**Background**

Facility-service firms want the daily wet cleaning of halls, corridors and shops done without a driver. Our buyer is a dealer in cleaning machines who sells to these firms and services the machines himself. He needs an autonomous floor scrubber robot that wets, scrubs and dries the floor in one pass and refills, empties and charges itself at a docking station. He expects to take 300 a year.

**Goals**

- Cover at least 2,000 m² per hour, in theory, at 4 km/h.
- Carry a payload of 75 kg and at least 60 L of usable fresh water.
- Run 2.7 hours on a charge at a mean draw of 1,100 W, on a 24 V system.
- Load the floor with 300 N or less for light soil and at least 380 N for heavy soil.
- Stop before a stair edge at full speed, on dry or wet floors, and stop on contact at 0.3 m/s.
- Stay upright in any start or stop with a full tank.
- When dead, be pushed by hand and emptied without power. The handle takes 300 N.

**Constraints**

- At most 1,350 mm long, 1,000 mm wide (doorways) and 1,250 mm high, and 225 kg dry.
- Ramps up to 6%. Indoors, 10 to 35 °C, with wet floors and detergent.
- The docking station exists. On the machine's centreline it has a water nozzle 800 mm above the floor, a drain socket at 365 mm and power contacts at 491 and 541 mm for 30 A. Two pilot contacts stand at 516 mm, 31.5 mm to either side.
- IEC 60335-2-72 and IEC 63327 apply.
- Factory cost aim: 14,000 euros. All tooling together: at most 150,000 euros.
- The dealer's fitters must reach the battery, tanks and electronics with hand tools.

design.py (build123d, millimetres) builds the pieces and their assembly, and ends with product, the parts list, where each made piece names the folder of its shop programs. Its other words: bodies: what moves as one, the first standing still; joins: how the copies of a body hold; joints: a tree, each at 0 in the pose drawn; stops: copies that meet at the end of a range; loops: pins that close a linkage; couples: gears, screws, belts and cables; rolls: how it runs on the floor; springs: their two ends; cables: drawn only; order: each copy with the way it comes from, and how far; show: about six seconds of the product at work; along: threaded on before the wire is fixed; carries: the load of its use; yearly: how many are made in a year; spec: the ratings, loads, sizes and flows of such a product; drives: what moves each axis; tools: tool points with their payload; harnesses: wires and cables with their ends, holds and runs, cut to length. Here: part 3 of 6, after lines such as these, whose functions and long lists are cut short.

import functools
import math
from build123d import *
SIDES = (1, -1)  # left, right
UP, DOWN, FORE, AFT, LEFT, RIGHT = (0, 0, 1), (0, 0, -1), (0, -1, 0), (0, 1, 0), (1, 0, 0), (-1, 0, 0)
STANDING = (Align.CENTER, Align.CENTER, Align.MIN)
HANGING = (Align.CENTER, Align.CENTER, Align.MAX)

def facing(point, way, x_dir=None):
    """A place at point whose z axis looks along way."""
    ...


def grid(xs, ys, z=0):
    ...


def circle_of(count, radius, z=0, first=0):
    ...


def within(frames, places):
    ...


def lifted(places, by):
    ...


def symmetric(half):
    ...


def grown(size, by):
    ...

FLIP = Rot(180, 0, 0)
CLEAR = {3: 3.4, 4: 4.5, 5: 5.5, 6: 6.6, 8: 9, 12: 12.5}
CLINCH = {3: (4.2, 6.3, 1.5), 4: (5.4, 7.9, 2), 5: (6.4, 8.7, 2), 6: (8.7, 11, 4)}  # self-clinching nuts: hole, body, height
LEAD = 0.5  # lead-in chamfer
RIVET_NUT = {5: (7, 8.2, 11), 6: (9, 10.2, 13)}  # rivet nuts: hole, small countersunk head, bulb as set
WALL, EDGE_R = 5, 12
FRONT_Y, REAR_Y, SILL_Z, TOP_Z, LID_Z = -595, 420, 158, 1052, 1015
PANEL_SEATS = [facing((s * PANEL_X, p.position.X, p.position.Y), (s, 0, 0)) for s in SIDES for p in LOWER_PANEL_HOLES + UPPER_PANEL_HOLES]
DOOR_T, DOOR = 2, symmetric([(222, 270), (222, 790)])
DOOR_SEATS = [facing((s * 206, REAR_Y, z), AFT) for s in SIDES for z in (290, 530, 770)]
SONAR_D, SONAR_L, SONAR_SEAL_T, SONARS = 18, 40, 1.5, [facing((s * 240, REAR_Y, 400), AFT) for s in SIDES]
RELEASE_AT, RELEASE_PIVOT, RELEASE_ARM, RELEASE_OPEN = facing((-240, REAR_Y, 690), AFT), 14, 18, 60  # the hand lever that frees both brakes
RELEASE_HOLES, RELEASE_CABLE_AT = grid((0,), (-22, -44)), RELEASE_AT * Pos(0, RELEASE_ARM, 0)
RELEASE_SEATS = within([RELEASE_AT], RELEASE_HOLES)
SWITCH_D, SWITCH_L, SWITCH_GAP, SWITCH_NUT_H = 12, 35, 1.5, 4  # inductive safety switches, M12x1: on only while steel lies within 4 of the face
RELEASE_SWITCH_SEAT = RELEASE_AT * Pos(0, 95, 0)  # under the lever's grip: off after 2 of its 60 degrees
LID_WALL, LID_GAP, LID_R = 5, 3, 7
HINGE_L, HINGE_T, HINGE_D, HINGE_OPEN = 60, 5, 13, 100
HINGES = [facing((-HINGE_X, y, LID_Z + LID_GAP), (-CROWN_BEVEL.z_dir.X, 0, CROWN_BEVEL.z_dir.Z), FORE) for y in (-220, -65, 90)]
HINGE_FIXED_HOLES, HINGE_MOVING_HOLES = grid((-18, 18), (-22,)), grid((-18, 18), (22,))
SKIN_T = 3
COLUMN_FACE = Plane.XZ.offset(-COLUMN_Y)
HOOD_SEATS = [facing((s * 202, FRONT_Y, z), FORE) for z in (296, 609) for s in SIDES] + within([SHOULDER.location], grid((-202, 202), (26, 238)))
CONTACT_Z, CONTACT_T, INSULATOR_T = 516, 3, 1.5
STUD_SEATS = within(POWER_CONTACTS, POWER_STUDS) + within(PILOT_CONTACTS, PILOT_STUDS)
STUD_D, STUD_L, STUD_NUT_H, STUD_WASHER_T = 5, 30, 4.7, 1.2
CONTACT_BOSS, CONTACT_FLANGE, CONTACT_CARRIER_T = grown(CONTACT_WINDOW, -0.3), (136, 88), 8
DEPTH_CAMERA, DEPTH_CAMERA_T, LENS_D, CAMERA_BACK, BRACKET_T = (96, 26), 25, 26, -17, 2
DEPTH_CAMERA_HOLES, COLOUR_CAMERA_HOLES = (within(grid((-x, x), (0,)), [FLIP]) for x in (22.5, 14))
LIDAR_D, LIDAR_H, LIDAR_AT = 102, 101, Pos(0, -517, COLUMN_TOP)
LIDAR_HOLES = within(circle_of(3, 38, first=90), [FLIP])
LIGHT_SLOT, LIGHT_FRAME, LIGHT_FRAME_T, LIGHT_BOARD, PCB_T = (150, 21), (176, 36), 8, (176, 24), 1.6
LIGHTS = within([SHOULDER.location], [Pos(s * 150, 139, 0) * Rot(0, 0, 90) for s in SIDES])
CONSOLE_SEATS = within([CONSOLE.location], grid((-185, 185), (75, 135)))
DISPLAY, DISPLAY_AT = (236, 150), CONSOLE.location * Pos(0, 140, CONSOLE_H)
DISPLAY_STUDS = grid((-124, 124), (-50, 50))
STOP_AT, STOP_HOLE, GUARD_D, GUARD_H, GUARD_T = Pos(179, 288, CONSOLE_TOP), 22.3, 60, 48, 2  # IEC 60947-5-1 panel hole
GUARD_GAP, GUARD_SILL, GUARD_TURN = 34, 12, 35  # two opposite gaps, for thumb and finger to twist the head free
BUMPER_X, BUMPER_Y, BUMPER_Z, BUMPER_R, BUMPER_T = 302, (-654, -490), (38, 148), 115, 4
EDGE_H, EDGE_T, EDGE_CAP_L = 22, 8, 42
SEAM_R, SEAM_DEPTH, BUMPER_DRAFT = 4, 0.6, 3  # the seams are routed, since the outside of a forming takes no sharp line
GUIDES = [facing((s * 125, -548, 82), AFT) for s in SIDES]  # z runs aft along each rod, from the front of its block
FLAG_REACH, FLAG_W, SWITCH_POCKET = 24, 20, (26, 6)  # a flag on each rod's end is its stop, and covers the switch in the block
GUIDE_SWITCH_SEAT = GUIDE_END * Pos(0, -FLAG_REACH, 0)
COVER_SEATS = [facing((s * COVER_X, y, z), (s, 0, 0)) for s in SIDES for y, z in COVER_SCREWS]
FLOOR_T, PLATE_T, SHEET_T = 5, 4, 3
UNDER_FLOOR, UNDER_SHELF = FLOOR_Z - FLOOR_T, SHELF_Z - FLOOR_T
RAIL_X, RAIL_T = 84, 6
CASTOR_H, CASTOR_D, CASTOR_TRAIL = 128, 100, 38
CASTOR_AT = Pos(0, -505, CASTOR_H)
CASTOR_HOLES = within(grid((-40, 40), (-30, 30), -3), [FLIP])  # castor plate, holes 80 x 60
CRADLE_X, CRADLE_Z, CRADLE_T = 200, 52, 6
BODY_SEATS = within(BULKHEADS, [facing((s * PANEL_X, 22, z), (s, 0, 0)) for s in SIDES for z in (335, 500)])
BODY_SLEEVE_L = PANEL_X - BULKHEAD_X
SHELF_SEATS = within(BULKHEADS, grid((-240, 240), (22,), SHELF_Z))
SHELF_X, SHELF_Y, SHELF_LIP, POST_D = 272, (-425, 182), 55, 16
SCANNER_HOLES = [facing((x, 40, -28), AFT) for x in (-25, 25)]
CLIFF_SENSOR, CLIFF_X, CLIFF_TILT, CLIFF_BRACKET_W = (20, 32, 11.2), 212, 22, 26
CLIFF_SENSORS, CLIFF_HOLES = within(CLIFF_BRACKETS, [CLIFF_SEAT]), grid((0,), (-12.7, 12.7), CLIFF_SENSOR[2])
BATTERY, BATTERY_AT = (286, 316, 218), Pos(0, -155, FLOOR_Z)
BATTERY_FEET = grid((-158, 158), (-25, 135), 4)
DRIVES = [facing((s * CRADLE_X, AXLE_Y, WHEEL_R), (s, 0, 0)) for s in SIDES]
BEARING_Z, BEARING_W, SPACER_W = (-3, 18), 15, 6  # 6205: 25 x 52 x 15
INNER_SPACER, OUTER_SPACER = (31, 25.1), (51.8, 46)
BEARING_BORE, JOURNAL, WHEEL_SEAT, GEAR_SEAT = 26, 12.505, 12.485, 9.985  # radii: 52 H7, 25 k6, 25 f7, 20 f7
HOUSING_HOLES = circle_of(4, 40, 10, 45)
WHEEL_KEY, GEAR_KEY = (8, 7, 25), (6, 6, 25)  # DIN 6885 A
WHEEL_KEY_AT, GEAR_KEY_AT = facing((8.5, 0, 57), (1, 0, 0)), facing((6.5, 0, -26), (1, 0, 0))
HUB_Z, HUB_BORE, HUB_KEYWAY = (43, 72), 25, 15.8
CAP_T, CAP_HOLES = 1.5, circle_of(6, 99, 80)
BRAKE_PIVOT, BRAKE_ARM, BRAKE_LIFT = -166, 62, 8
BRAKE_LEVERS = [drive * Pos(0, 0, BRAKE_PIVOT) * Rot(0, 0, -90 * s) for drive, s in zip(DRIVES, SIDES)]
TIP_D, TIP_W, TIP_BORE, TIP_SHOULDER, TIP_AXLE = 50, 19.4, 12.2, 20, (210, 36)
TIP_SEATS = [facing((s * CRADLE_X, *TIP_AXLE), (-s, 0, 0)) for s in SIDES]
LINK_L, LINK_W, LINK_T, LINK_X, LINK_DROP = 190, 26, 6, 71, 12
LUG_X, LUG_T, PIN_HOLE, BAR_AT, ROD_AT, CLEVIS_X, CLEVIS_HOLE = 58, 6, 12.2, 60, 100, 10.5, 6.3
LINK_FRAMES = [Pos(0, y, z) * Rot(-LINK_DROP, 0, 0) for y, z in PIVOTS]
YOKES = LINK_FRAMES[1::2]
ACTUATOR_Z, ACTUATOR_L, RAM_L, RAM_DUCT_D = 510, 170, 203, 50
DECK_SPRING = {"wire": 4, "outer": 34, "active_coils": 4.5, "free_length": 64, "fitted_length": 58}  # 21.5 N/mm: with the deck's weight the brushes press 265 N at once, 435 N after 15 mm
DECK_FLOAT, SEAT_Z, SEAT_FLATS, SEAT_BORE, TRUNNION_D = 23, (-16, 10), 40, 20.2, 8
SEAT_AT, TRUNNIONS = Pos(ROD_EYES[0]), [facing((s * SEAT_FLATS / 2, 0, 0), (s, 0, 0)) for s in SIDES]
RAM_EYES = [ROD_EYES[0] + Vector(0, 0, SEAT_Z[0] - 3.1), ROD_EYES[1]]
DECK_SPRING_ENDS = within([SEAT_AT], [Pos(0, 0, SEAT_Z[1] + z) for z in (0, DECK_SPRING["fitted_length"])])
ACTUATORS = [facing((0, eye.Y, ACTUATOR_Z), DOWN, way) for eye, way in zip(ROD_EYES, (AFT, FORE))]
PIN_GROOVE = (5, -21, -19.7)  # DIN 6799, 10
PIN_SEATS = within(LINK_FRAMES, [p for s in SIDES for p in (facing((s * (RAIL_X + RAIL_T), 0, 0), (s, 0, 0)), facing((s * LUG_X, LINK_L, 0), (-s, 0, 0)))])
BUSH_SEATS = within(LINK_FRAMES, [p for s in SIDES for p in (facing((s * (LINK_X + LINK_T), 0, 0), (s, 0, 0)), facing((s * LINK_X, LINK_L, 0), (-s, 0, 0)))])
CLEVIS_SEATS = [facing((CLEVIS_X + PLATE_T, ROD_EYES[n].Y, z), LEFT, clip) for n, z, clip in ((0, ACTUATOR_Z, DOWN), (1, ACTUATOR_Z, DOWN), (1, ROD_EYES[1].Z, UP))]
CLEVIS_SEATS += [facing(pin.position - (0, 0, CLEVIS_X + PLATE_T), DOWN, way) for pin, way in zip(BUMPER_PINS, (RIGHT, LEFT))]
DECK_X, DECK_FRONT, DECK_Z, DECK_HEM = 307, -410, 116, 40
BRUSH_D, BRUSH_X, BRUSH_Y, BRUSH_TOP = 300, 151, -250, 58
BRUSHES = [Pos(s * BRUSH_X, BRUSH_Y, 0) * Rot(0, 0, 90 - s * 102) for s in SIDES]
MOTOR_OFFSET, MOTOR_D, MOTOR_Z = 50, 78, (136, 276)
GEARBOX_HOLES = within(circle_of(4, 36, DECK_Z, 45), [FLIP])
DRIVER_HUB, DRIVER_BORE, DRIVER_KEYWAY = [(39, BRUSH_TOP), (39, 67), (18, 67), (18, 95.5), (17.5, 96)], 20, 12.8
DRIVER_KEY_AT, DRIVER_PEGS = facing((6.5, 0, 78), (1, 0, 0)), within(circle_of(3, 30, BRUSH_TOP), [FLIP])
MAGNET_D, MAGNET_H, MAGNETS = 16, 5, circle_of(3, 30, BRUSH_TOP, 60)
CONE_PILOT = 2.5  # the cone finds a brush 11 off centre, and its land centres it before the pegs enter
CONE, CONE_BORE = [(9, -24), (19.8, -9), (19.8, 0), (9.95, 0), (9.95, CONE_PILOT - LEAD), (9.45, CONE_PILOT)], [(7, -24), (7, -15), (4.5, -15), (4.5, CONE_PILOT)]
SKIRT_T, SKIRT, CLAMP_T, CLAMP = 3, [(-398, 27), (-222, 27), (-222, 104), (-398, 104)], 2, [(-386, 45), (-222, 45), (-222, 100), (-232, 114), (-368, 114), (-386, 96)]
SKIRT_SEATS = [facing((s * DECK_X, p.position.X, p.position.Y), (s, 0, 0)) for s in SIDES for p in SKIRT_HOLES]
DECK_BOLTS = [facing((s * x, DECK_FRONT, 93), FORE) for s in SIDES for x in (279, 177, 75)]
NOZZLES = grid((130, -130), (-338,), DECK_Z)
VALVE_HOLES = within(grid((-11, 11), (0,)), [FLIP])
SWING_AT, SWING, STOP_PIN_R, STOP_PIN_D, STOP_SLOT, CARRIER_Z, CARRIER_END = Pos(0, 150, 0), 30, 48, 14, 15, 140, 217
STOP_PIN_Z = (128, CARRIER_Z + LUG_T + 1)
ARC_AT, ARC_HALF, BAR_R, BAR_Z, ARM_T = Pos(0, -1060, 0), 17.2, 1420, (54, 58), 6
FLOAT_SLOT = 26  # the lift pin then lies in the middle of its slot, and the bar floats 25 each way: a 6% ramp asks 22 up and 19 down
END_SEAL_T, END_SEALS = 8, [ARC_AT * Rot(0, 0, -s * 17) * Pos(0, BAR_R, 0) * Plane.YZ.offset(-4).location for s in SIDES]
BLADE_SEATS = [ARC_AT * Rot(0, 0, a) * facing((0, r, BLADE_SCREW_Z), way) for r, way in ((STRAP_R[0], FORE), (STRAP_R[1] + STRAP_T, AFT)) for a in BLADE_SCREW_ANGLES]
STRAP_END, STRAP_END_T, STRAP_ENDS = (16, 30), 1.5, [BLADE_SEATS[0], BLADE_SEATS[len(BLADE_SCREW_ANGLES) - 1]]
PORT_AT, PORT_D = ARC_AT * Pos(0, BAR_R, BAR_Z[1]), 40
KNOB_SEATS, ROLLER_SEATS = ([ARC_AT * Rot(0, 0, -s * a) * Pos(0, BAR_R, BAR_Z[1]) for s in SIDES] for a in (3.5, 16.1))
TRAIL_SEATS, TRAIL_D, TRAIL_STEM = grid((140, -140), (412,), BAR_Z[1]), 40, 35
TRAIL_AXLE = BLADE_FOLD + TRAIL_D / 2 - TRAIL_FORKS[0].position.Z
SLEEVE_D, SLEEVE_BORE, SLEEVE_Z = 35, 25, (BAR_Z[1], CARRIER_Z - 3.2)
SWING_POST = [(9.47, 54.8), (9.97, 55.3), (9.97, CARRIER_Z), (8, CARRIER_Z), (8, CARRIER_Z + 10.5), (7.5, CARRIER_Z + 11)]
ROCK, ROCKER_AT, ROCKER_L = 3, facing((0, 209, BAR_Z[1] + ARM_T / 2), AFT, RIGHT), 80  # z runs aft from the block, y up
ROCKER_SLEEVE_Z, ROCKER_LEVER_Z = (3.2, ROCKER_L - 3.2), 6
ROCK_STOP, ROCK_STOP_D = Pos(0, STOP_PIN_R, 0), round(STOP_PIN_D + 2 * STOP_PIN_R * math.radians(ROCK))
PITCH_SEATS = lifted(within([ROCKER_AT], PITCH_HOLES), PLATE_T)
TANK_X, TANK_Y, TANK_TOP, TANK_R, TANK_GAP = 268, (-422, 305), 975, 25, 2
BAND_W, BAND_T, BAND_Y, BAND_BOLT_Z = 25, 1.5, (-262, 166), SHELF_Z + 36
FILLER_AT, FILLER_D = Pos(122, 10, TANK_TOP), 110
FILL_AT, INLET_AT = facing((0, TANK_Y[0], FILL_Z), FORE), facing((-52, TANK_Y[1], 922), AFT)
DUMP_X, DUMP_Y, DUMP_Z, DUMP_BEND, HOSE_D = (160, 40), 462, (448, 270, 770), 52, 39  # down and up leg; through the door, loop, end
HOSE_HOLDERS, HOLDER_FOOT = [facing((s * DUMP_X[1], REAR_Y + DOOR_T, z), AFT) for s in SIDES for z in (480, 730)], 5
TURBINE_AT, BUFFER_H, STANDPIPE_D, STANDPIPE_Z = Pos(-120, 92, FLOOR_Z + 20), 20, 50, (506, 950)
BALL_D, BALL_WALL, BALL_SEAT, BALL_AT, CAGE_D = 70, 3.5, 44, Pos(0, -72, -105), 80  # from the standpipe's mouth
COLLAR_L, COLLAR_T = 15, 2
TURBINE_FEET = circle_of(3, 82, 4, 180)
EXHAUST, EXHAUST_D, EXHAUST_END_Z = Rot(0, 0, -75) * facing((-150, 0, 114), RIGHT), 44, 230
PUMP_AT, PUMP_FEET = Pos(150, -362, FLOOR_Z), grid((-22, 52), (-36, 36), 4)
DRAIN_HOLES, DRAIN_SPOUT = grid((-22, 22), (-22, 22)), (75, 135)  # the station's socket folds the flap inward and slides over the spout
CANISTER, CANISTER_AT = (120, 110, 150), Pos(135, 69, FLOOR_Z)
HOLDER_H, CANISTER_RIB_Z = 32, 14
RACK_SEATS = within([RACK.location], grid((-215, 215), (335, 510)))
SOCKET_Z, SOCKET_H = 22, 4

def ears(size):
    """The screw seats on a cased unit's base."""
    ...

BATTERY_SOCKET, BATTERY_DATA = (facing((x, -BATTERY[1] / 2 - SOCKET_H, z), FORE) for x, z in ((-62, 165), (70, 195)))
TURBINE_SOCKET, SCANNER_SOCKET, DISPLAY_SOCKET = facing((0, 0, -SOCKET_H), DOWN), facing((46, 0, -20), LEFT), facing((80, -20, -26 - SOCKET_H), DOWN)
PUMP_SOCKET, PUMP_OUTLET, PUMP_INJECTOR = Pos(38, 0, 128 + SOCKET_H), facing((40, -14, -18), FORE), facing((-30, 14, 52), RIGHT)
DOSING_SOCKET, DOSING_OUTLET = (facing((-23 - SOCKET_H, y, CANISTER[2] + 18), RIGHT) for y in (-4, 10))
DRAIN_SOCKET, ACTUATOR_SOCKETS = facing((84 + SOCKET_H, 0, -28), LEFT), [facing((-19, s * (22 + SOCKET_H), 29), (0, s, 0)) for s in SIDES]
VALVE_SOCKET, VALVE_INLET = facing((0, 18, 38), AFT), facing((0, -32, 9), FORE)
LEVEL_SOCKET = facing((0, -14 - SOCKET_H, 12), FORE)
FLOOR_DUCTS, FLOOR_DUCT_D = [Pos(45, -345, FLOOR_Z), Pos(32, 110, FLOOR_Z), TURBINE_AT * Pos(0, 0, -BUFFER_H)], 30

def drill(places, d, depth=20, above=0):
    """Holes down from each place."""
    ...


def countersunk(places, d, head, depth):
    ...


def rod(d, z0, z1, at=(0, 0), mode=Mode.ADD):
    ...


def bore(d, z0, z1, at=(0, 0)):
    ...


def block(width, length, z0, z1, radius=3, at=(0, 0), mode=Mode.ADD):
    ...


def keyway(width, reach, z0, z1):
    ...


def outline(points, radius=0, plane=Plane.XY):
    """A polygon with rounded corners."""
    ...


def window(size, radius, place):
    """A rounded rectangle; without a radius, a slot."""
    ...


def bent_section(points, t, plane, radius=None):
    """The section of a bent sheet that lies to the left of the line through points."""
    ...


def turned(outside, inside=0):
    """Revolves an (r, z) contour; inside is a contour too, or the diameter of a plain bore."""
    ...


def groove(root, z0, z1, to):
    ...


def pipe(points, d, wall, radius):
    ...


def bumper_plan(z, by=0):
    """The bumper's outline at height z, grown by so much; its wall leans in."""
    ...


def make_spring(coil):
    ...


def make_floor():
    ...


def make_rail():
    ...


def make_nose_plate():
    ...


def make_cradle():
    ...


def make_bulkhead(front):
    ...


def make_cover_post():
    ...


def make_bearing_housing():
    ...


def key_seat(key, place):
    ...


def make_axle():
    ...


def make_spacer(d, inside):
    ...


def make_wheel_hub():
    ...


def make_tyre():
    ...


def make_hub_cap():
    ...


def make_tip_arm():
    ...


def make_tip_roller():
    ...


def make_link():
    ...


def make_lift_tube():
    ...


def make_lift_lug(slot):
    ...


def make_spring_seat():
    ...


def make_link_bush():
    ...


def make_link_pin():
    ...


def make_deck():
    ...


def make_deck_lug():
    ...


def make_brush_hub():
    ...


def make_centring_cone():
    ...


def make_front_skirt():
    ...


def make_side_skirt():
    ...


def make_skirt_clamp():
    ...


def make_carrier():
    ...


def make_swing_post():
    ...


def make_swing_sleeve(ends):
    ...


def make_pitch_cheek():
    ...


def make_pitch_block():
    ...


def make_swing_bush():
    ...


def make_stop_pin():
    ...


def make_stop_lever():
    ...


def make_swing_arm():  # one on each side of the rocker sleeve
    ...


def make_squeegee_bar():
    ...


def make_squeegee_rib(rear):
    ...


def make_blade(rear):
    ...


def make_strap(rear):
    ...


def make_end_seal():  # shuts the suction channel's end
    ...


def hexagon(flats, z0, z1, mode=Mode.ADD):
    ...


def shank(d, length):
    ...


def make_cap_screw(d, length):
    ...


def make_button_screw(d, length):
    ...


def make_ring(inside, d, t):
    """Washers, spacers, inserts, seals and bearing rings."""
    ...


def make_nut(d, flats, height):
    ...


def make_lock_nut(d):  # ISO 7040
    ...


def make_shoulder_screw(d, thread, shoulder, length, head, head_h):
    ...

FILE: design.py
def make_drive_peg():
    with BuildPart() as peg:
        turned(shank(6, 8) + [(3, 0), (5, 0), (5, 4.5), (3, 8.5)])
        hexagon(4, 4, 8.5, Mode.SUBTRACT)
    return peg.part


def make_clamp_collar():
    with BuildPart() as collar:
        turned([(20, 0), (20, 15)], 20)
        keyway(1.6, 21, 0, 15)
        drill([facing((14, 6, 7.5), AFT)], 7, 0, 14)  # the clamping screw's socket
    return collar.part


def make_weld_nut():  # DIN 929 M8
    with BuildPart() as nut:
        add(make_nut(8, 14, 5.6))
        add(make_ring(8, 10.4, -0.9))
    return nut.part


@functools.cache
def make_clinch_nut(d):
    hole, body, height = CLINCH[d]
    with BuildPart() as nut:
        turned([(hole / 2, -0.9), (hole / 2, 0), (body / 2, 0), (body / 2, height)], d)
    return nut.part


def make_stud():
    with BuildPart() as stud:
        turned(shank(STUD_D, STUD_L) + [(STUD_D / 2, 0)])
    return stud.part


def make_standoff(d, flats, height, stud):
    with BuildPart() as standoff:
        hexagon(flats, 0, height)
        rod(d, -stud, 0)
        bore(d, height - 2 * d, height)
    return standoff.part


def make_rivet_nut(d, grip, length, closed=False):
    hole, head, bulb = (size / 2 for size in RIVET_NUT[d])
    with BuildPart() as nut:
        turned([(hole, -length), (hole, -grip - 1.2), (bulb, -grip - 1.2), (bulb, -grip), (hole, -grip), (hole, hole - head), (head, 0)])
        bore(d, 1.5 * closed - length, 0)
        bore(d + 0.6, -grip - 1, 0)
    return nut.part


def make_e_clip(root, d, t):
    with BuildPart() as clip:
        rod(d, 0, t)
        bore(root, 0, t)
        keyway(0.82 * root, d, 0, t)
    return clip.part


def make_circlip(inside, d, t):
    with BuildPart() as clip:
        rod(d, 0, t)
        bore(inside, 0, t)
        keyway(0.15 * d, d, 0, t)
    return clip.part


def make_key(key):
    with BuildPart() as bar:
        extrude(key_seat(key, Pos()), key[1])
    return bar.part


def make_clevis_pin():
    grip = 2 * (CLEVIS_X + PLATE_T) + 0.2
    with BuildPart() as pin:
        turned(shank(6, 32) + [(3, 0), (5, 0), (5, 2)])
        groove(2.5, -grip - 0.75, -grip, 4)
    return pin.part


def make_star_knob(d, length, across):
    with BuildPart() as knob:
        rod(across, 0.3 * across, 0.62 * across)
        drill(circle_of(7, 0.56 * across, across), 0.3 * across, across)
        rod(0.42 * across, 0, 0.3 * across)
        rod(d, -length, 0)
    return knob.part


def make_lid_foot():
    with BuildPart() as foot:
        turned([(4.2, -LID_GAP), (5, 0), (2.5, 0), (2.5, LID_WALL + 0.2), (3.2, LID_WALL + 0.2), (2, LID_WALL + 3)])
    return foot.part


def make_nipple_cap():
    with BuildPart() as cap:
        rod(12.5, -12, 1.5)
        bore(9.5, -12, 0)
    return cap.part


def make_grommet(hole, panel):
    with BuildPart() as grommet:
        turned([(hole / 2, -panel - 2), (hole / 2 + 1.2, -panel), (hole / 2, -panel), (hole / 2, 0), (hole / 2 + 2, 0), (hole / 2 + 2, 2)], hole - 6)
    return grommet.part


def make_hinge_leaf(moving):
    """The pin lies along x; the fixed leaf has the outer knuckles and the stop."""
    pin, way, gap = Plane.YZ.location * Pos(0, HINGE_D / 2, 0), 1 if moving else -1, HINGE_D / 2 + 0.3
    with BuildPart() as leaf:
        block(HINGE_L, HINGE_L / 2 - gap, 0, HINGE_T, 2, (0, way * (HINGE_L / 2 + gap) / 2))
        for at, length in ((0, 23.6),) if moving else ((-21, 18), (21, 18)):
            with Locations(pin * Pos(0, 0, at)):
                Cylinder(HINGE_D / 2, length)
            with Locations((at, way * 5, 0)):
                Box(length, 10, HINGE_T, align=STANDING)
            if not moving:
                with Locations(pin * Rot(0, 0, HINGE_OPEN) * Pos(8, HINGE_T - HINGE_D / 2 + 2.5, at)):
                    Box(14, 5, length)
        with Locations(pin):
            Cylinder(3 if moving else 2.98, 30, mode=Mode.SUBTRACT if moving else Mode.ADD)
        drill(HINGE_MOVING_HOLES if moving else HINGE_FIXED_HOLES, CLEAR[5], 1, HINGE_T)
    return leaf.part


# ---------------------------------------------------------------- bought units


def socket(place, width, height=16):
    """A socket's collar, its mouth at place."""
    extrude(window((width, height), 2, place), -2 * SOCKET_H)
    extrude(window((width - 3, height - 2), 1, place), -SOCKET_H, mode=Mode.SUBTRACT)


def nipple(place, d, length):
    with Locations(place):
        Cylinder(d / 2, length, align=HANGING)

def make_gearbox_case():
    with BuildPart() as case:
        turned([(45, -76), (45, -24), (48, -22), (48, -CRADLE_T)], [(5.2, -76), (5.2, -70), (36, -70), (36, -48), (20.1, -48), (20.1, -10), (30, -10), (30, -CRADLE_T)])
        drill(lifted(HOUSING_HOLES, -16), 8, 14)
    return case.part


def make_gearbox_output():
    with BuildPart() as carrier:
        turned([(35.5, -69.8), (35.5, -48.2), (20, -48.2), (20, -10.5)], [(5.2, -69.8), (5.2, -44), (10, -44), (10, -11), (10.5, -10.5)])
        keyway(GEAR_KEY[0], DRIVER_KEYWAY, -44, -10)
    return carrier.part


def make_wheel_motor_stator():
    with BuildPart() as stator:
        turned([(37, -146), (40, -143), (40, -76)], [(5.05, -146), (5.05, -138), (26, -138), (26, -84), (5.05, -84), (5.05, -76)])
        block(30, 50, -102, -78, 3, (45, 0))  # lead outlet
    return stator.part


def make_wheel_motor_rotor():
    with BuildPart() as rotor:
        rod(10, -188, -54)
        rod(51, -137.8, -84.2)
    return rotor.part


def make_wheel_brake():
    with BuildPart() as brake:
        turned([(36, -178), (38, -176), (38, -158), (33, -158), (33, -152), (38, -152), (38, -146)], 10.2)
        drill([facing((s * 38, 0, BRAKE_PIVOT), (s, 0, 0)) for s in SIDES], 6.1, 8)
    return brake.part


def make_brake_lever():
    """The stirrup rocks about y and draws the brake's armature back."""
    with BuildPart() as lever:
        turned([(43, -5), (43, 5)], 80)
        split(bisect_by=Plane.YZ.offset(-6))
        block(BRAKE_ARM - 35, 12, -2, 2, 1, ((BRAKE_ARM + 47) / 2, 0))
        for s in SIDES:
            nipple(facing((0, s * 42, 0), (0, s, 0)), 6, 11.9)
    return lever.part


def make_release_base():
    with BuildPart() as base:
        block(28, 94, 0, 4, 6, (0, -7))
        block(26, 16, 4, RELEASE_PIVOT + 7)
        block(14.4, 30, 4, 30, 1, mode=Mode.SUBTRACT)
        block(14, 8, 4, RELEASE_PIVOT - 4, 1, (0, 34))  # rest
        bore(5.5, 0, 4, (0, RELEASE_ARM))
        nipple(facing((13, 0, RELEASE_PIVOT), LEFT), 4, 26)
        drill(RELEASE_HOLES, CLEAR[5], 1, 4)
    return base.part


def make_release_lever():
    angle = math.radians(RELEASE_OPEN)
    heel = (RELEASE_PIVOT - 4 - 4 * math.cos(angle)) / math.sin(angle)  # meets the base when open
    with BuildPart() as lever:
        block(14, 100 + heel, RELEASE_PIVOT - 4, RELEASE_PIVOT + 4, 1, (0, (100 - heel) / 2))
        block(24, 60, RELEASE_PIVOT - 4, RELEASE_PIVOT + 6, 10, (0, 80))
        drill([facing((13, 0, RELEASE_PIVOT), LEFT)], 4.1, 26)
    return lever.part


def make_wheel_encoder():
    with BuildPart() as encoder:
        rod(44, -192, -178)
        bore(10.2, -189, -178)
    return encoder.part


def make_castor_plate():
    with BuildPart() as plate:
        block(100, 85, -3, 0, 7)
        turned([(6, -18.7), (9, -15.7), (6, -15.7), (6, -7.5), (29, -7.5), (23, -3)])  # race and king pin
        drill(CASTOR_HOLES, CLEAR[8])
    return plate.part


def make_castor_fork():
    axle = CASTOR_D / 2 - CASTOR_H
    with BuildPart() as fork:
        extrude(bent_section([(24.5, -100), (24.5, -13), (-24.5, -13), (-24.5, -100)], 2.5, Plane.XZ), 80, both=True)
        extrude(outline([(-32, 0), (-32, -24), (CASTOR_TRAIL - 6, axle - 13), (CASTOR_TRAIL + 16, axle - 13), (32, -20), (32, 0)], 9, Plane.YZ), 40, both=True, mode=Mode.INTERSECT)
        turned([(32, -13), (29, -7.7)])
        bore(12.2, -20, 0)
        with Locations(facing((0, CASTOR_TRAIL, axle), (1, 0, 0))):
            Cylinder(5, 60)
    return fork.part


def make_castor_wheel(d, width, hub, axle):
    with BuildPart() as wheel:
        Cylinder(d / 2, width)
        fillet(wheel.edges().filter_by(GeomType.CIRCLE), width / 6)
        drill([Pos(0, 0, width / 2), FLIP * Pos(0, 0, width / 2)], 0.66 * d, 0.3 * width)
        Cylinder(1.1 * axle, hub - 0.4)
        bore(axle + 0.2, -hub, hub)
    return wheel.part


def make_support_fork():
    with BuildPart() as fork:
        extrude(bent_section([(12, TRAIL_AXLE - 8), (12, 0), (-12, 0), (-12, TRAIL_AXLE - 8)], 2, Plane.XZ), 12, both=True)
        rod(8, 0, TRAIL_STEM)
        with Locations(facing((0, 0, TRAIL_AXLE), (1, 0, 0))):
            Cylinder(3, 27)
    return fork.part


def make_actuator_housing():
    """The rear pin lies along y at the origin, the rod points to +z, the motor lies at -x."""
    with BuildPart() as housing:
        extrude(window((82, 44), 0, Pos(-19, 0, 14)), 30)  # gearbox
        block(20, 20, 0, 14, 1)
        Cylinder(10, 20, rotation=(90, 0, 0))
        Cylinder(3.1, 30, rotation=(90, 0, 0), mode=Mode.SUBTRACT)
        turned([(16.5, 44), (16.5, ACTUATOR_L - 31), (18, ACTUATOR_L - 31), (18, ACTUATOR_L - 17)], 20.2)
        rod(34, 44, 102, (-38, 0))  # motor
        for place in ACTUATOR_SOCKETS:
            socket(place, 16, 14)
    return housing.part


def make_actuator_rod():
    with BuildPart() as ram:
        turned([(10, -RAM_L), (10, 8), (8, 10)])
        Cylinder(3.1, 30, rotation=(90, 0, 0), mode=Mode.SUBTRACT)
    return ram.part


def make_brush_gearbox():
    with BuildPart() as case:
        rod(90, DECK_Z, MOTOR_Z[0] - 2)
        rod(56, DECK_Z, MOTOR_Z[0], (MOTOR_OFFSET - 6, 0))
        rod(40, DECK_Z - 14, DECK_Z)  # output bearings and seal
        bore(25.1, 90, 124)
        bore(60, 124, 131)
        drill(GEARBOX_HOLES, 6, 12)
    return case.part


def make_brush_motor():
    with BuildPart() as motor:
        rod(MOTOR_D, *MOTOR_Z, (MOTOR_OFFSET, 0))
        fillet(motor.edges().filter_by(GeomType.CIRCLE), 3)
        with Locations(*within([Pos(MOTOR_OFFSET, 0, 0)], circle_of(3, 40, MOTOR_Z[0] + 25, 60)[::2] + circle_of(3, 40, MOTOR_Z[1] - 14, 60))):
            Box(16, 60, 9, mode=Mode.SUBTRACT)  # cooling slots
        block(22, 36, MOTOR_Z[0] + 2, MOTOR_Z[0] + 26, 3, (5, 0))  # lead outlet
    return motor.part


def make_brush_shaft():
    low, shoulder = BRUSH_TOP + CONE_PILOT + 0.5, DRIVER_HUB[-1][1]
    with BuildPart() as shaft:
        turned([(9.5, low), (GEAR_SEAT, low + LEAD), (GEAR_SEAT, shoulder), (12.5, shoulder), (12.5, 124.1), (29, 124.1), (29, 130.9)])
        extrude(key_seat(GEAR_KEY, DRIVER_KEY_AT), 6, mode=Mode.SUBTRACT)
        bore(8, low, low + 18)
    return shaft.part


def make_brush():
    r = BRUSH_D / 2
    with BuildPart() as brush:
        turned([(r - 8, 38), (r - 8, BRUSH_TOP - 3), (r - 11, BRUSH_TOP)], 40)  # block
        turned([(r, 0), (r - 10, 38)], [(98, 0), (102, 38)])  # bristles
        groove(72, BRUSH_TOP - 10, BRUSH_TOP, 102)  # water trough
        drill(circle_of(8, 88, BRUSH_TOP), 14, 25)
        countersunk(within(DRIVER_PEGS, [FLIP]), 11, 13, 10)
        with Locations(*MAGNETS):
            add(make_brush_magnet(), mode=Mode.SUBTRACT)
    return brush.part


def make_brush_magnet():
    with BuildPart() as magnet:
        rod(MAGNET_D, -MAGNET_H, 0)
        rod(MAGNET_D + 3, -MAGNET_H - 2, -MAGNET_H)  # collar, moulded into the block
    return magnet.part


def make_battery():
    w, l, h = BATTERY
    with BuildPart() as pack:
        block(w, l, 4, h, 8)
        for y in (-150, -25, 135):  # feet
            block(w + 54 * (y > -100), 16 + 8 * (y > -100), 0, 4, 6, (0, y))
        drill(BATTERY_FEET, CLEAR[8])
        socket(BATTERY_SOCKET, 58, 28)
        socket(BATTERY_DATA, 12)
        for s in SIDES:
            extrude(window((110, 28), 0, facing((s * w / 2, 0, 175), (s, 0, 0), AFT)), -14, mode=Mode.SUBTRACT)  # grips
    return pack.part


def make_cased_unit(size, outlets, fins=0):
    w, h, d = size
    with BuildPart() as case:
        block(w + 26, h, 0, 3)
        block(w, h, 0, d, 4)
        drill(ears(size), CLEAR[4])
        for place, width in outlets.values():
            socket(place, width, 19)
        if fins:
            with Locations((0, 0, d)):
                with GridLocations(w / (fins + 1), 0, fins, 1):
                    Box(5, h, 14, mode=Mode.SUBTRACT)
    return case.part


def make_lidar_case():
    with BuildPart() as case:
        turned([(LIDAR_D / 2, 0), (LIDAR_D / 2, 20), (LIDAR_D / 2 - 5, 20), (LIDAR_D / 2 - 5, LIDAR_H - 14), (LIDAR_D / 2, LIDAR_H - 14), (LIDAR_D / 2, LIDAR_H - 4), (LIDAR_D / 2 - 6, LIDAR_H)])
        drill(LIDAR_HOLES, 4, 9)
        rod(16, -8, 0)  # M12 socket
    return case.part


def make_scanner():
    with BuildPart() as scanner:
        block(80, 80, -58, 0, 6)
        turned([(22, -90), (25, -87), (30, -58)])  # optics, hanging
        drill(SCANNER_HOLES, 5, 9)
        nipple(SCANNER_SOCKET, 16, 6)
    return scanner.part


def make_cliff_sensor():
    w, l, t = CLIFF_SENSOR
    with BuildPart() as sensor:
        block(w, l, 0, t, 2)
        drill(CLIFF_HOLES, 3.2)
        drill([facing((s * 5, l / 2, t / 2), AFT) for s in SIDES], 5, 0.6)  # sender and receiver
    return sensor.part


def make_safety_switch(length):
    with BuildPart() as switch:
        rod(SWITCH_D, -length, 0)
        groove(4.5, -0.3, 0, 5)  # rim of the sensing face
    return switch.part


def make_depth_camera():
    with BuildPart() as camera:
        extrude(window(DEPTH_CAMERA, 0, Pos()), DEPTH_CAMERA_T)
        extrude(window(grown(DEPTH_CAMERA, -4), 0, Pos(0, 0, DEPTH_CAMERA_T - 2)), 2, mode=Mode.SUBTRACT)
        drill(DEPTH_CAMERA_HOLES, 3, 6)
    return camera.part


def make_depth_camera_glass():
    with BuildPart() as glass:
        extrude(window(grown(DEPTH_CAMERA, -4), 0, Pos(0, 0, DEPTH_CAMERA_T - 2)), 1.5)
        drill(grid((-30, -12, 8, 30), (0,), DEPTH_CAMERA_T - 0.5), 9, 0.6)
    return glass.part


def make_colour_camera():
    with BuildPart() as camera:
        block(36, 28, 0, 7)
        turned([(LENS_D / 2, 7), (LENS_D / 2, 23), (LENS_D / 2 - 3, 26)])
        bore(14, 24, 26)
        drill(COLOUR_CAMERA_HOLES, 3, 6)
    return camera.part


def make_display():
    with BuildPart() as display:
        block(*grown(DISPLAY, 10), 0, 3, 8)
        for stud in DISPLAY_STUDS:
            nipple(stud, 3, 9)
        block(*DISPLAY, -26, 0, 6)
        socket(DISPLAY_SOCKET, 16, 10)
        block(*grown(DISPLAY, -8), 2.5, 3, 1, mode=Mode.SUBTRACT)
    return display.part


def make_panel_switch(d, collar, depth):
    with BuildPart() as switch:
        turned([(d / 2 - 1, -depth), (d / 2 - 1, -13), (d / 2, -13), (d / 2, 0), (d / 2 + 4, 0), (d / 2 + 4, collar - 1), (d / 2 + 3, collar)])
    return switch.part


def make_key_switch():
    with BuildPart() as switch:
        add(make_panel_switch(19, 4, 26))
        groove(6.5, 3, 4, 7.5)
        block(2.4, 9, -6, 4, 1, mode=Mode.SUBTRACT)
    return switch.part


def make_stop_head():
    with BuildPart() as head:
        rod(40, 33, 52)
        fillet(head.edges().group_by(Axis.Z)[-1], 9)
        rod(18, 11, 33)
    return head.part


def make_stop_guard():
    with BuildPart() as guard:
        rod(GUARD_D, 0, GUARD_H)
        bore(GUARD_D - 6, GUARD_T, GUARD_H)
        bore(STOP_HOLE, 0, GUARD_T)
        block(2 * GUARD_D, GUARD_GAP, GUARD_SILL, GUARD_H, mode=Mode.SUBTRACT)
    return guard.part


def make_safety_edge():
    sections = lambda inset: [bumper_plan(BUMPER_Z[0] + z, by - inset) for z, by in ((0, 3), (5, EDGE_T), (EDGE_H - 5, EDGE_T), (EDGE_H, 3))]
    with BuildPart() as edge:
        loft(sections(0), ruled=True)
        with Locations((0, BUMPER_Y[1] - EDGE_CAP_L, 0)):
            Box(700, 1.5, 200, mode=Mode.SUBTRACT)  # seams of the end caps
        loft(sections(1), ruled=True)
        extrude(bumper_plan(0), 100, taper=BUMPER_DRAFT, mode=Mode.SUBTRACT)
        split(bisect_by=Plane.XZ.offset(-BUMPER_Y[1]))
    return edge.part


def make_turbine():
    with BuildPart() as turbine:
        turned([(46, 0), (46, 78), (70, 90), (73, 93), (73, 140), (66, 148), (STANDPIPE_D / 2, 150), (STANDPIPE_D / 2, 176)])
        for foot in circle_of(3, 46, 0, 180):
            extrude(window((92, 20), 0, foot), 4)
        drill(TURBINE_FEET, CLEAR[6])
        socket(TURBINE_SOCKET, 20, 12)
        nipple(EXHAUST, EXHAUST_D, 90)  # silencer
        drill([EXHAUST], 32, 150)
        bore(STANDPIPE_D - 6, 96, 176)
    return turbine.part


def make_exhaust_hose():
    start, corner = (place.position for place in within([TURBINE_AT * EXHAUST], at_z(-30, 58)))
    with BuildPart() as hose:
        pipe([start, corner, (corner.X, corner.Y, EXHAUST_END_Z)], EXHAUST_D + 8, 4, 55)
    return hose.part


def make_rubber_buffer():
    with BuildPart() as buffer:
        rod(20, -BUFFER_H, 0)
        rod(6, -BUFFER_H - FLOOR_T, -BUFFER_H)
        bore(6, -8, 0)
    return buffer.part


def make_pump():
    with BuildPart() as pump:
        block(92, 86, 0, 4, 5, (15, 0))
        block(76, 54, 4, 62, 10, (18, 0))
        rod(44, 62, 128, (38, 0))  # motor
        rod(13, 62, 86)  # inlet
        rod(10, -23, 0, (40, 0))  # outlet elbow
        nipple(PUMP_OUTLET, 6, 14)
        nipple(PUMP_INJECTOR, 3, 11)
        socket(PUMP_SOCKET, 18)
        drill([PUMP_OUTLET], 4, 14)
        drill(PUMP_FEET, CLEAR[5])
        bore(9, 30, 86)
        bore(5, -21, 36, (40, 0))
        block(52, 10, 28, 38, 4, (20, 0), Mode.SUBTRACT)
    return pump.part


def make_tank_outlet():
    with BuildPart() as outlet:
        turned([(6.5, -104), (6.5, -82), (17, -82), (17, -44), (13, -44), (13, -4), (19, -4), (19, 0), (12.5, 0), (12.5, WALL)], 9)
        with Locations((-17, 0, -24)):
            Box(12, 8, 30)  # tap handle
    return outlet.part


def make_sump_outlet(wall):
    with BuildPart() as outlet:
        turned([(15, -38), (16, -36), (16, -4), (23, -4), (23, 0), (16, 0), (16, wall)], 26)
    return outlet.part


def make_dump_valve():
    with BuildPart() as valve:
        turned([(16, -62), (16, -48), (25, -44), (25, -4), (22, 0), (16, 0), (16, 28), (15, 30)], 25)
        nipple(facing((0, 34, -24), AFT), 14, 12)
        block(16, 6, -70, -14, 2, (0, 36))  # handle
    return valve.part


def make_fill_coupling():
    with BuildPart() as coupling:
        turned([(12.5, -WALL), (12.5, 0), (20, 0), (20, 4), (14, 4), (14, 40), (19.5, 44), (19.5, 126), (18.5, 128)], [(9, -WALL), (9, 108), (17, 128)])
    return coupling.part


def make_inlet_elbow():
    with BuildPart() as elbow:
        pipe([(0, 0, -40), (0, 0, 45), (0, 80, 45)], PORT_D, 2.5, 34)
        turned([(27, 0), (27, 4)], PORT_D - 2)
    return elbow.part


def make_air_filter():
    """A head on the standpipe; the air enters it from below, through a long cage in which a ball floats up to its seat."""
    seat, (_, y, z) = STANDPIPE_D + 2 * COLLAR_T, BALL_AT.position
    floor = z - BALL_D / 2
    with BuildPart() as head:
        for t, mode in ((0, Mode.ADD), (2, Mode.SUBTRACT)):
            extrude(window(grown((60 - y, 60), -t), 0, Pos(0, y / 2, t) * Rot(0, 0, 90)), 24 - 2 * t, mode=mode)
            rod(CAGE_D - 2 * t, t, 24 - t, (0, y), mode)
        rod(seat + 5, -COLLAR_L, 0)
        bore(seat, -COLLAR_L, 0)
        bore(seat - 12, 0, 2)
        rod(CAGE_D, floor - 2, 0, (0, y))
        bore(CAGE_D - 4, floor, 0, (0, y))
        bore(BALL_SEAT, 0, 2, (0, y))
        with Locations(*within([Pos(0, y, 0)], circle_of(16, CAGE_D / 2, floor, 135)[:13])):  # blind toward the inlet
            Box(8, 11, -floor - 4, align=STANDING, mode=Mode.SUBTRACT)  # covered with mesh
    return head.part


def make_float_ball():
    with BuildPart() as ball:
        Sphere(BALL_D / 2)
        Sphere(BALL_D / 2 - BALL_WALL, mode=Mode.SUBTRACT)
    return ball.part


def make_tank_strap():
    x = SHELF_X + FLOOR_T
    with BuildPart() as strap:
        extrude(bent_section(symmetric([(-x, BAND_BOLT_Z - 12), (-x, UNDER_SHELF + SHELF_LIP + 2), (0.6 - TANK_X, TANK_TOP)]), BAND_T, Plane.XZ, TANK_R), BAND_W / 2, both=True)
        block(70, BAND_W + 4, TANK_TOP + BAND_T, TANK_TOP + 14, 3, (110, 0))  # tensioner
        drill([facing((s * x, 0, BAND_BOLT_Z), (s, 0, 0)) for s in SIDES], CLEAR[6], 1, 3)
    return strap.part


def make_filler_cap():
    r = FILLER_D / 2
    with BuildPart() as cap:
        turned([(r - 1, -14), (r + 1.2, -10), (r + 1.2, 0), (r + 10, 0), (r + 10, 6), (r + 7, 9)])
        bore(FILLER_D - 6, -14, 6)
        block(90, 12, 9, 24, 5)
        bore(3, 0, 9, (0, 30))  # vent
    return cap.part


def make_level_sensor(depths):
    with BuildPart() as sensor:
        turned([(4, -depths[0] - 10), (4, -10), (12.5, -10), (12.5, 0), (17, 0), (17, 22)])
        for depth in depths:
            rod(23, -depth, 28 - depth)  # float
        socket(LEVEL_SOCKET, 24)
    return sensor.part


def make_drain_valve():
    inlet = facing((-65, 0, -27), (-1, 0, 0))
    with BuildPart() as valve:
        block(60, 60, -54, 0, 4)
        block(56, 50, -52, -4, 6, (56, 0))  # motor
        socket(DRAIN_SOCKET, 18)
        rod(32, 0, 112)  # spout
        with Locations(inlet):
            Cylinder(16, 40, align=HANGING)
        drill([inlet], 26, 70)
        bore(26, -42, 112)
        drill(DRAIN_HOLES, 5, 10)
    return valve.part


def make_drain_hose(points, radius):
    with BuildPart() as hose:
        pipe(points, HOSE_D, 3.5, radius)
    return hose.part


def make_hose_holder():
    height = DUMP_Y - REAR_Y - DOOR_T
    with BuildPart() as holder:
        block(22, 16, 0, height - HOSE_D / 2 + 2, 2)
        with Locations(facing((0, 0, height), AFT)):
            Cylinder(HOSE_D / 2 + 2.5, 16)
            Cylinder(HOSE_D / 2 - 0.3, 16, mode=Mode.SUBTRACT)
        block(33, 30, height, 2 * height, mode=Mode.SUBTRACT)
        bore(11, HOLDER_FOOT, height)
        bore(CLEAR[5], 0, HOLDER_FOOT)
    return holder.part


def make_hose_cuff():
    with BuildPart() as cuff:
        turned([(23, -55), (23, -30), (25, -25), (25, 0)], PORT_D - 2)
    return cuff.part


def make_hose_clip(d):
    with BuildPart() as clip:
        rod(d + 1.4, 0, 9)
        block(8, 16, 0, 9, 2, (d / 2 + 4, 0))
        bore(d, 0, 9)
    return clip.part


def make_solenoid_valve():
    inlet, branch = VALVE_INLET, facing((-32, 0, 9), RIGHT)
    with BuildPart() as valve:
        block(32, 32, 0, 20)
        rod(28, 20, 52)  # coil
        socket(VALVE_SOCKET, 18)
        rod(8, -30, 0)
        nipple(inlet, 6, 18)
        nipple(branch, 7.5, 18)
        drill([inlet], 4, 33)
        drill([branch], 4, 24)
        bore(5, -30, 1)
        bore(5, 6, 13)
        drill([branch, Pos(0, 0, 13)], 1.8, 33)  # equal jets: 2 kPa across each at the least dose, against 0.1 kPa between the outlets' heights
        drill(VALVE_HOLES, 4, 6)
    return valve.part


def make_branch_hose():
    (x, y, z), end = NOZZLES[0].position, NOZZLES[1].position.X
    with BuildPart() as hose:
        pipe([(x - 18, y, z + 9), (end, y, z + 9), (end, y, z - 20)], 10, 1.7, 8)
    return hose.part


def make_canister():
    w, l, h = CANISTER
    with BuildPart() as canister:
        block(w, l, 0, h, 14)
        fillet(canister.edges().group_by(Axis.Z)[0] + canister.edges().group_by(Axis.Z)[-1], 6)
        block(20, l + 12, CANISTER_RIB_Z, 90, 3)
        rod(30, h - 1, h + 20, (39, 0))  # filler neck with its screw cap
        block(w - 4, l - 4, 4, h - 4, 12, mode=Mode.SUBTRACT)
        bore(24, h - 5, h + 17, (39, 0))
        block(46, 46, h, h + 36, 10)  # dosing pump
        socket(DOSING_SOCKET, 18)
        nipple(DOSING_OUTLET, 3, 5)
    return canister.part


# ---------------------------------------------------------------- assembly


def copies(piece, places, *inner):
    """The piece at each place; inner lists repeat it within each."""
    return [place * piece for place in functools.reduce(within, inner, places)]


def at_z(*heights):
    return [Pos(0, 0, z) for z in heights]


def both_sides(x, t):
    """A flat piece of thickness t, upright at x on the left and on the right."""
    return [Plane.YZ.offset(x).location, Plane.YZ.offset(-x - t).location]


def behind(seats, depth):
    """The seats of the nuts so deep under the seats of their screws."""
    return within(lifted(seats, -depth), [FLIP])


HOOD_INSIDE = COLUMN_FACE.offset(-SKIN_T).location
LIGHT_BOARDS = lifted(LIGHTS, -LIGHT_FRAME_T - PCB_T)
STANDPIPE_AT = Pos(TURBINE_AT.position.X, TURBINE_AT.position.Y, 0)
END_SEATS = lifted(DRIVES, HUB_Z[1]) + within(lifted([SWING_AT], SWING_POST[0][1]), [FLIP])
CONES = lifted(BRUSHES, BRUSH_TOP)
STRAP_SEATS = [seat for seat in BLADE_SEATS if seat not in STRAP_ENDS]
FRONT_SKIRTS = [facing((0, DECK_FRONT, 0), FORE), facing((0, DECK_FRONT - SKIRT_T, 0), AFT, RIGHT)]
HINGE_SEATS = within(HINGES, HINGE_FIXED_HOLES) + within(HINGES, HINGE_MOVING_HOLES)
BODY_INSERT_SEATS = PANEL_SEATS + HOOD_SEATS + DOOR_SEATS + CONSOLE_SEATS + RELEASE_SEATS + within(HINGES, HINGE_FIXED_HOLES)
INSERT_SEATS = BODY_INSERT_SEATS + within(HINGES, HINGE_MOVING_HOLES)
STUD_WASHERS = behind(STUD_SEATS, CONTACT_T + INSULATOR_T + CONTACT_CARRIER_T)  # 10 MPa on the carrier at 1.5 N m
STUD_NUTS, WIRED_STUDS = lifted(STUD_WASHERS, 2 * STUD_WASHER_T), (0, 2, 4, 7)
RING_SEATS = lifted([STUD_NUTS[n] for n in WIRED_STUDS], STUD_NUT_H)  # each ring terminal lies between two nuts, under a spring washer
FRAME_NUTS = behind(BODY_SEATS, BODY_SLEEVE_L + SHEET_T) + behind(SHELF_SEATS, FLOOR_T + SHEET_T) + behind(RACK_SEATS, 2 * SHEET_T)
DECK_NUTS = behind(SKIRT_SEATS + DECK_BOLTS, SHEET_T)
PITCH_WASHERS = PITCH_SEATS + behind(PITCH_SEATS, SLEEVE_D + 2 * PLATE_T)
SWITCH_NUTS = within(GUIDES, lifted([GUIDE_SWITCH_SEAT], -SWITCH_POCKET[1])) + lifted([RELEASE_SWITCH_SEAT], SONAR_SEAL_T) + behind([RELEASE_SWITCH_SEAT], WALL)
FILTER_AT, BASKET_AT = STANDPIPE_AT * Pos(0, 0, STANDPIPE_Z[1]), INLET_AT * FLIP * Pos(0, 0, 40)

if __name__ == "__main__":
    assembly = Compound(children=[
        Location() * make_floor(),  # Floor-1
        *copies(make_rail(), both_sides(RAIL_X, RAIL_T)),  # Rail
        Location() * make_nose_plate(),  # Nose plate-1
        Location() * make_cradle(),  # Cradle-1
        Location() * make_bulkhead(True),  # Front bulkhead-1
        Location() * make_bulkhead(False),  # Rear bulkhead-1
        *copies(make_clinch_nut(6), FRAME_NUTS),  # Frame nut
        *copies(make_weld_nut(), [BATTERY_AT], behind(BATTERY_FEET, 4 + FLOOR_T)),  # Battery nut
        *copies(make_cover_post(), COVER_SEATS, at_z(-SKIN_T)),  # Cover post
        *copies(make_tip_arm(), both_sides(CRADLE_X, CRADLE_T)),  # Tip arm
        *copies(make_tip_roller(), TIP_SEATS, at_z((TIP_SHOULDER - TIP_W) / 2)),  # Tip roller
        *copies(make_shoulder_screw(10, 18, 12, TIP_SHOULDER, 18, 8), TIP_SEATS),  # Tip roller screw
        *copies(make_lock_nut(10), behind(TIP_SEATS, CRADLE_T)),  # Tip roller nut
        *copies(make_grommet(FLOOR_DUCT_D, FLOOR_T), FLOOR_DUCTS),  # Floor grommet
        CASTOR_AT * make_castor_plate(),  # Castor plate-1
        CASTOR_AT * make_castor_fork(),  # Castor fork-1
        CASTOR_AT * facing((0, CASTOR_TRAIL, CASTOR_D / 2 - CASTOR_H), (1, 0, 0)) * make_castor_wheel(CASTOR_D, 32, 44, 10),  # Castor wheel-1
        *copies(make_cap_screw(8, 12), [CASTOR_AT], CASTOR_HOLES),  # Castor screw
        *copies(make_gearbox_case(), DRIVES),  # Wheel gearbox
        *copies(make_gearbox_output(), DRIVES),  # Planet carrier
        *copies(make_wheel_motor_stator(), DRIVES),  # Wheel motor stator
        *copies(make_wheel_motor_rotor(), DRIVES),  # Wheel motor rotor
        *copies(make_wheel_brake(), DRIVES),  # Wheel brake
        *copies(make_brake_lever(), BRAKE_LEVERS),  # Brake lever
        *copies(make_wheel_encoder(), DRIVES),  # Wheel encoder
        *copies(make_bearing_housing(), DRIVES),  # Bearing housing
        *copies(make_cap_screw(8, 25), DRIVES, HOUSING_HOLES),  # Housing screw
        *copies(make_axle(), DRIVES),  # Axle
        *copies(make_ring(25, 33.6, BEARING_W), DRIVES, at_z(*BEARING_Z)),  # Bearing inner ring
        *copies(make_ring(34, 52, BEARING_W), DRIVES, at_z(*BEARING_Z)),  # Bearing outer ring
        *copies(make_spacer(*INNER_SPACER), DRIVES, at_z(BEARING_Z[0] + BEARING_W)),  # Inner spacer
        *copies(make_spacer(*OUTER_SPACER), DRIVES, at_z(BEARING_Z[0] + BEARING_W)),  # Outer spacer
        *copies(make_circlip(23.9, 30, 1.2), DRIVES, at_z(BEARING_Z[0] - 1.2)),  # Axle circlip
        *copies(make_circlip(46, 55, 2), DRIVES, at_z(BEARING_Z[0] - 2)),  # Housing circlip
        *copies(make_ring(30, 47, 7), DRIVES, at_z(33.5)),  # Axle seal
        *copies(make_key(WHEEL_KEY), DRIVES, [WHEEL_KEY_AT]),  # Wheel key
        *copies(make_key(GEAR_KEY), within(DRIVES, [GEAR_KEY_AT]) + within(BRUSHES, [DRIVER_KEY_AT])),  # Drive key
        *copies(make_wheel_hub(), DRIVES),  # Wheel hub
        *copies(make_tyre(), DRIVES),  # Tyre
        *copies(make_ring(8.4, 35, 2), END_SEATS),  # End washer
        *copies(make_button_screw(8, 16), END_SEATS, at_z(2)),  # End screw
        *copies(make_hub_cap(), DRIVES),  # Hub cap
        *copies(make_button_screw(4, 8), DRIVES, CAP_HOLES, at_z(CAP_T)),  # Hub cap screw
        *copies(make_link(), LINK_FRAMES, both_sides(LINK_X, LINK_T)),  # Link
        *copies(make_lift_tube(), YOKES, [facing((0, BAR_AT, 0), (1, 0, 0))]),  # Lift tube
        *copies(make_lift_lug(0), YOKES[:1], both_sides(SEAT_FLATS / 2 + 0.4, PLATE_T)),  # Lift lug
        *copies(make_lift_lug(FLOAT_SLOT), YOKES[1:], both_sides(CLEVIS_X, PLATE_T)),  # Slotted lug
        *copies(make_link_bush(), BUSH_SEATS),  # Link bush
        *copies(make_link_pin(), PIN_SEATS),  # Link pin
        *copies(make_e_clip(10, 20, 1.2), PIN_SEATS, at_z(PIN_GROOVE[1] + 0.05)),  # Link clip
        *copies(make_actuator_housing(), ACTUATORS),  # Actuator housing

        *copies(make_actuator_rod(), [facing(eye, DOWN, AFT) for eye in RAM_EYES]),  # Actuator rod
        SEAT_AT * make_spring_seat(),  # Spring seat-1
        *copies(make_shoulder_screw(6, 9, TRUNNION_D, 5, 13, 4), [SEAT_AT], TRUNNIONS),  # Trunnion screw
        DECK_SPRING_ENDS[0] * make_spring(DECK_SPRING),  # Deck spring-1
        DECK_SPRING_ENDS[1] * make_clamp_collar(),  # Spring collar-1
        facing(RAM_EYES[0], LEFT) * Pos(0, 0, -18) * make_ring(3.8, 6.2, 36),  # Lift pin-1
        *copies(make_clevis_pin(), CLEVIS_SEATS),  # Clevis pin
        *copies(make_e_clip(5, 11, 0.7), CLEVIS_SEATS, at_z(-29.92)),  # Clevis clip
        Location() * make_deck(),  # Deck-1
        *copies(make_deck_lug(), both_sides(LUG_X, LUG_T)),  # Deck lug
        *copies(make_clinch_nut(6), DECK_NUTS),  # Deck nut
        *copies(make_front_skirt(), FRONT_SKIRTS),  # Front skirt
        *copies(make_ring(6.4, 17, 3), DECK_BOLTS, at_z(SKIRT_T)),  # Deck washer
        *copies(make_button_screw(6, 16), DECK_BOLTS, at_z(SKIRT_T + 3)),  # Deck bolt
        *copies(make_brush_gearbox(), BRUSHES),  # Brush gearbox
        *copies(make_brush_motor(), BRUSHES),  # Brush motor
        *copies(make_brush_shaft(), BRUSHES),  # Brush shaft
        *copies(make_cap_screw(6, 12), BRUSHES, GEARBOX_HOLES, at_z(SHEET_T)),  # Gearbox screw
        *copies(make_brush_hub(), BRUSHES),  # Brush hub
        *copies(make_centring_cone(), CONES),  # Centring cone
        *copies(make_cap_screw(8, 30), behind(CONES, -CONE_BORE[1][1])),  # Cone screw
        *copies(make_drive_peg(), BRUSHES, DRIVER_PEGS),  # Drive peg
        *copies(make_brush(), BRUSHES),  # Brush
        *copies(make_brush_magnet(), BRUSHES, MAGNETS),  # Brush magnet
        *copies(make_side_skirt(), both_sides(DECK_X, SKIRT_T)),  # Side skirt
        *copies(make_skirt_clamp(), both_sides(DECK_X + SKIRT_T, CLAMP_T)),  # Skirt clamp
        *copies(make_button_screw(6, 12), SKIRT_SEATS, at_z(SKIRT_T + CLAMP_T)),  # Skirt screw
        NOZZLES[0] * make_solenoid_valve(),  # Solenoid valve-1
        *copies(make_cap_screw(4, 8), NOZZLES[:1], VALVE_HOLES, at_z(SHEET_T)),  # Solenoid screw
        Location() * make_branch_hose(),  # Branch hose-1
        Location() * make_carrier(),  # Carrier-1
        SWING_AT * make_swing_post(),  # Swing post-1
        SWING_AT * make_swing_sleeve(SLEEVE_Z),  # Swing sleeve-1
        *copies(make_swing_bush(), [SWING_AT], [Pos(0, 0, SLEEVE_Z[1]), Pos(0, 0, SLEEVE_Z[0]) * FLIP]),  # Swing bush
        SWING_AT * Pos(0, STOP_PIN_R, 0) * make_stop_pin(),  # Stop pin-1
        SWING_AT * Pos(0, 0, STOP_PIN_Z[0]) * make_stop_lever(),  # Stop lever-1
        *copies(make_pitch_cheek(), both_sides(SLEEVE_D / 2, PLATE_T)),  # Pitch cheek
        ROCKER_AT * make_pitch_block(),  # Pitch block-1
        *copies(make_ring(8.4, 16, 1.6), PITCH_WASHERS),  # Pitch washer
        *copies(make_cap_screw(8, 60), PITCH_WASHERS[:2], at_z(1.6)),  # Pitch screw
        *copies(make_lock_nut(8), PITCH_WASHERS[2:], at_z(1.6)),  # Pitch nut
        ROCKER_AT * make_shoulder_screw(16, 22, 19.95, ROCKER_L, 30, 14),  # Rocker screw-1
        ROCKER_AT * make_swing_sleeve(ROCKER_SLEEVE_Z),  # Rocker sleeve-1
        *copies(make_swing_bush(), [ROCKER_AT], [Pos(0, 0, ROCKER_SLEEVE_Z[1]), Pos(0, 0, ROCKER_SLEEVE_Z[0]) * FLIP]),  # Swing bush
        ROCKER_AT * Pos(0, 0, ROCKER_LEVER_Z) * make_stop_lever(),  # Rocker lever-1
        ROCKER_AT * ROCK_STOP * Pos(0, 0, ROCKER_LEVER_Z + ARM_T - STOP_PIN_Z[1]) * make_stop_pin(),  # Rocker pin-1
        *copies(make_swing_arm(), at_z(ROCKER_AT.position.Z), [Rot(0, 0, 0), Rot(0, 180, 0)]),  # Swing arm
        Location() * make_squeegee_bar(),  # Squeegee bar-1
        Location() * make_squeegee_rib(False),  # Front rib-1
        Location() * make_squeegee_rib(True),  # Rear rib-1
        *copies(make_weld_nut(), behind(KNOB_SEATS, PLATE_T)),  # Knob nut
        *copies(make_end_seal(), END_SEALS),  # End seal
        Location() * make_blade(False),  # Front blade-1
        Location() * make_blade(True),  # Rear blade-1
        Location() * make_strap(False),  # Front strap-1
        Location() * make_strap(True),  # Rear strap-1
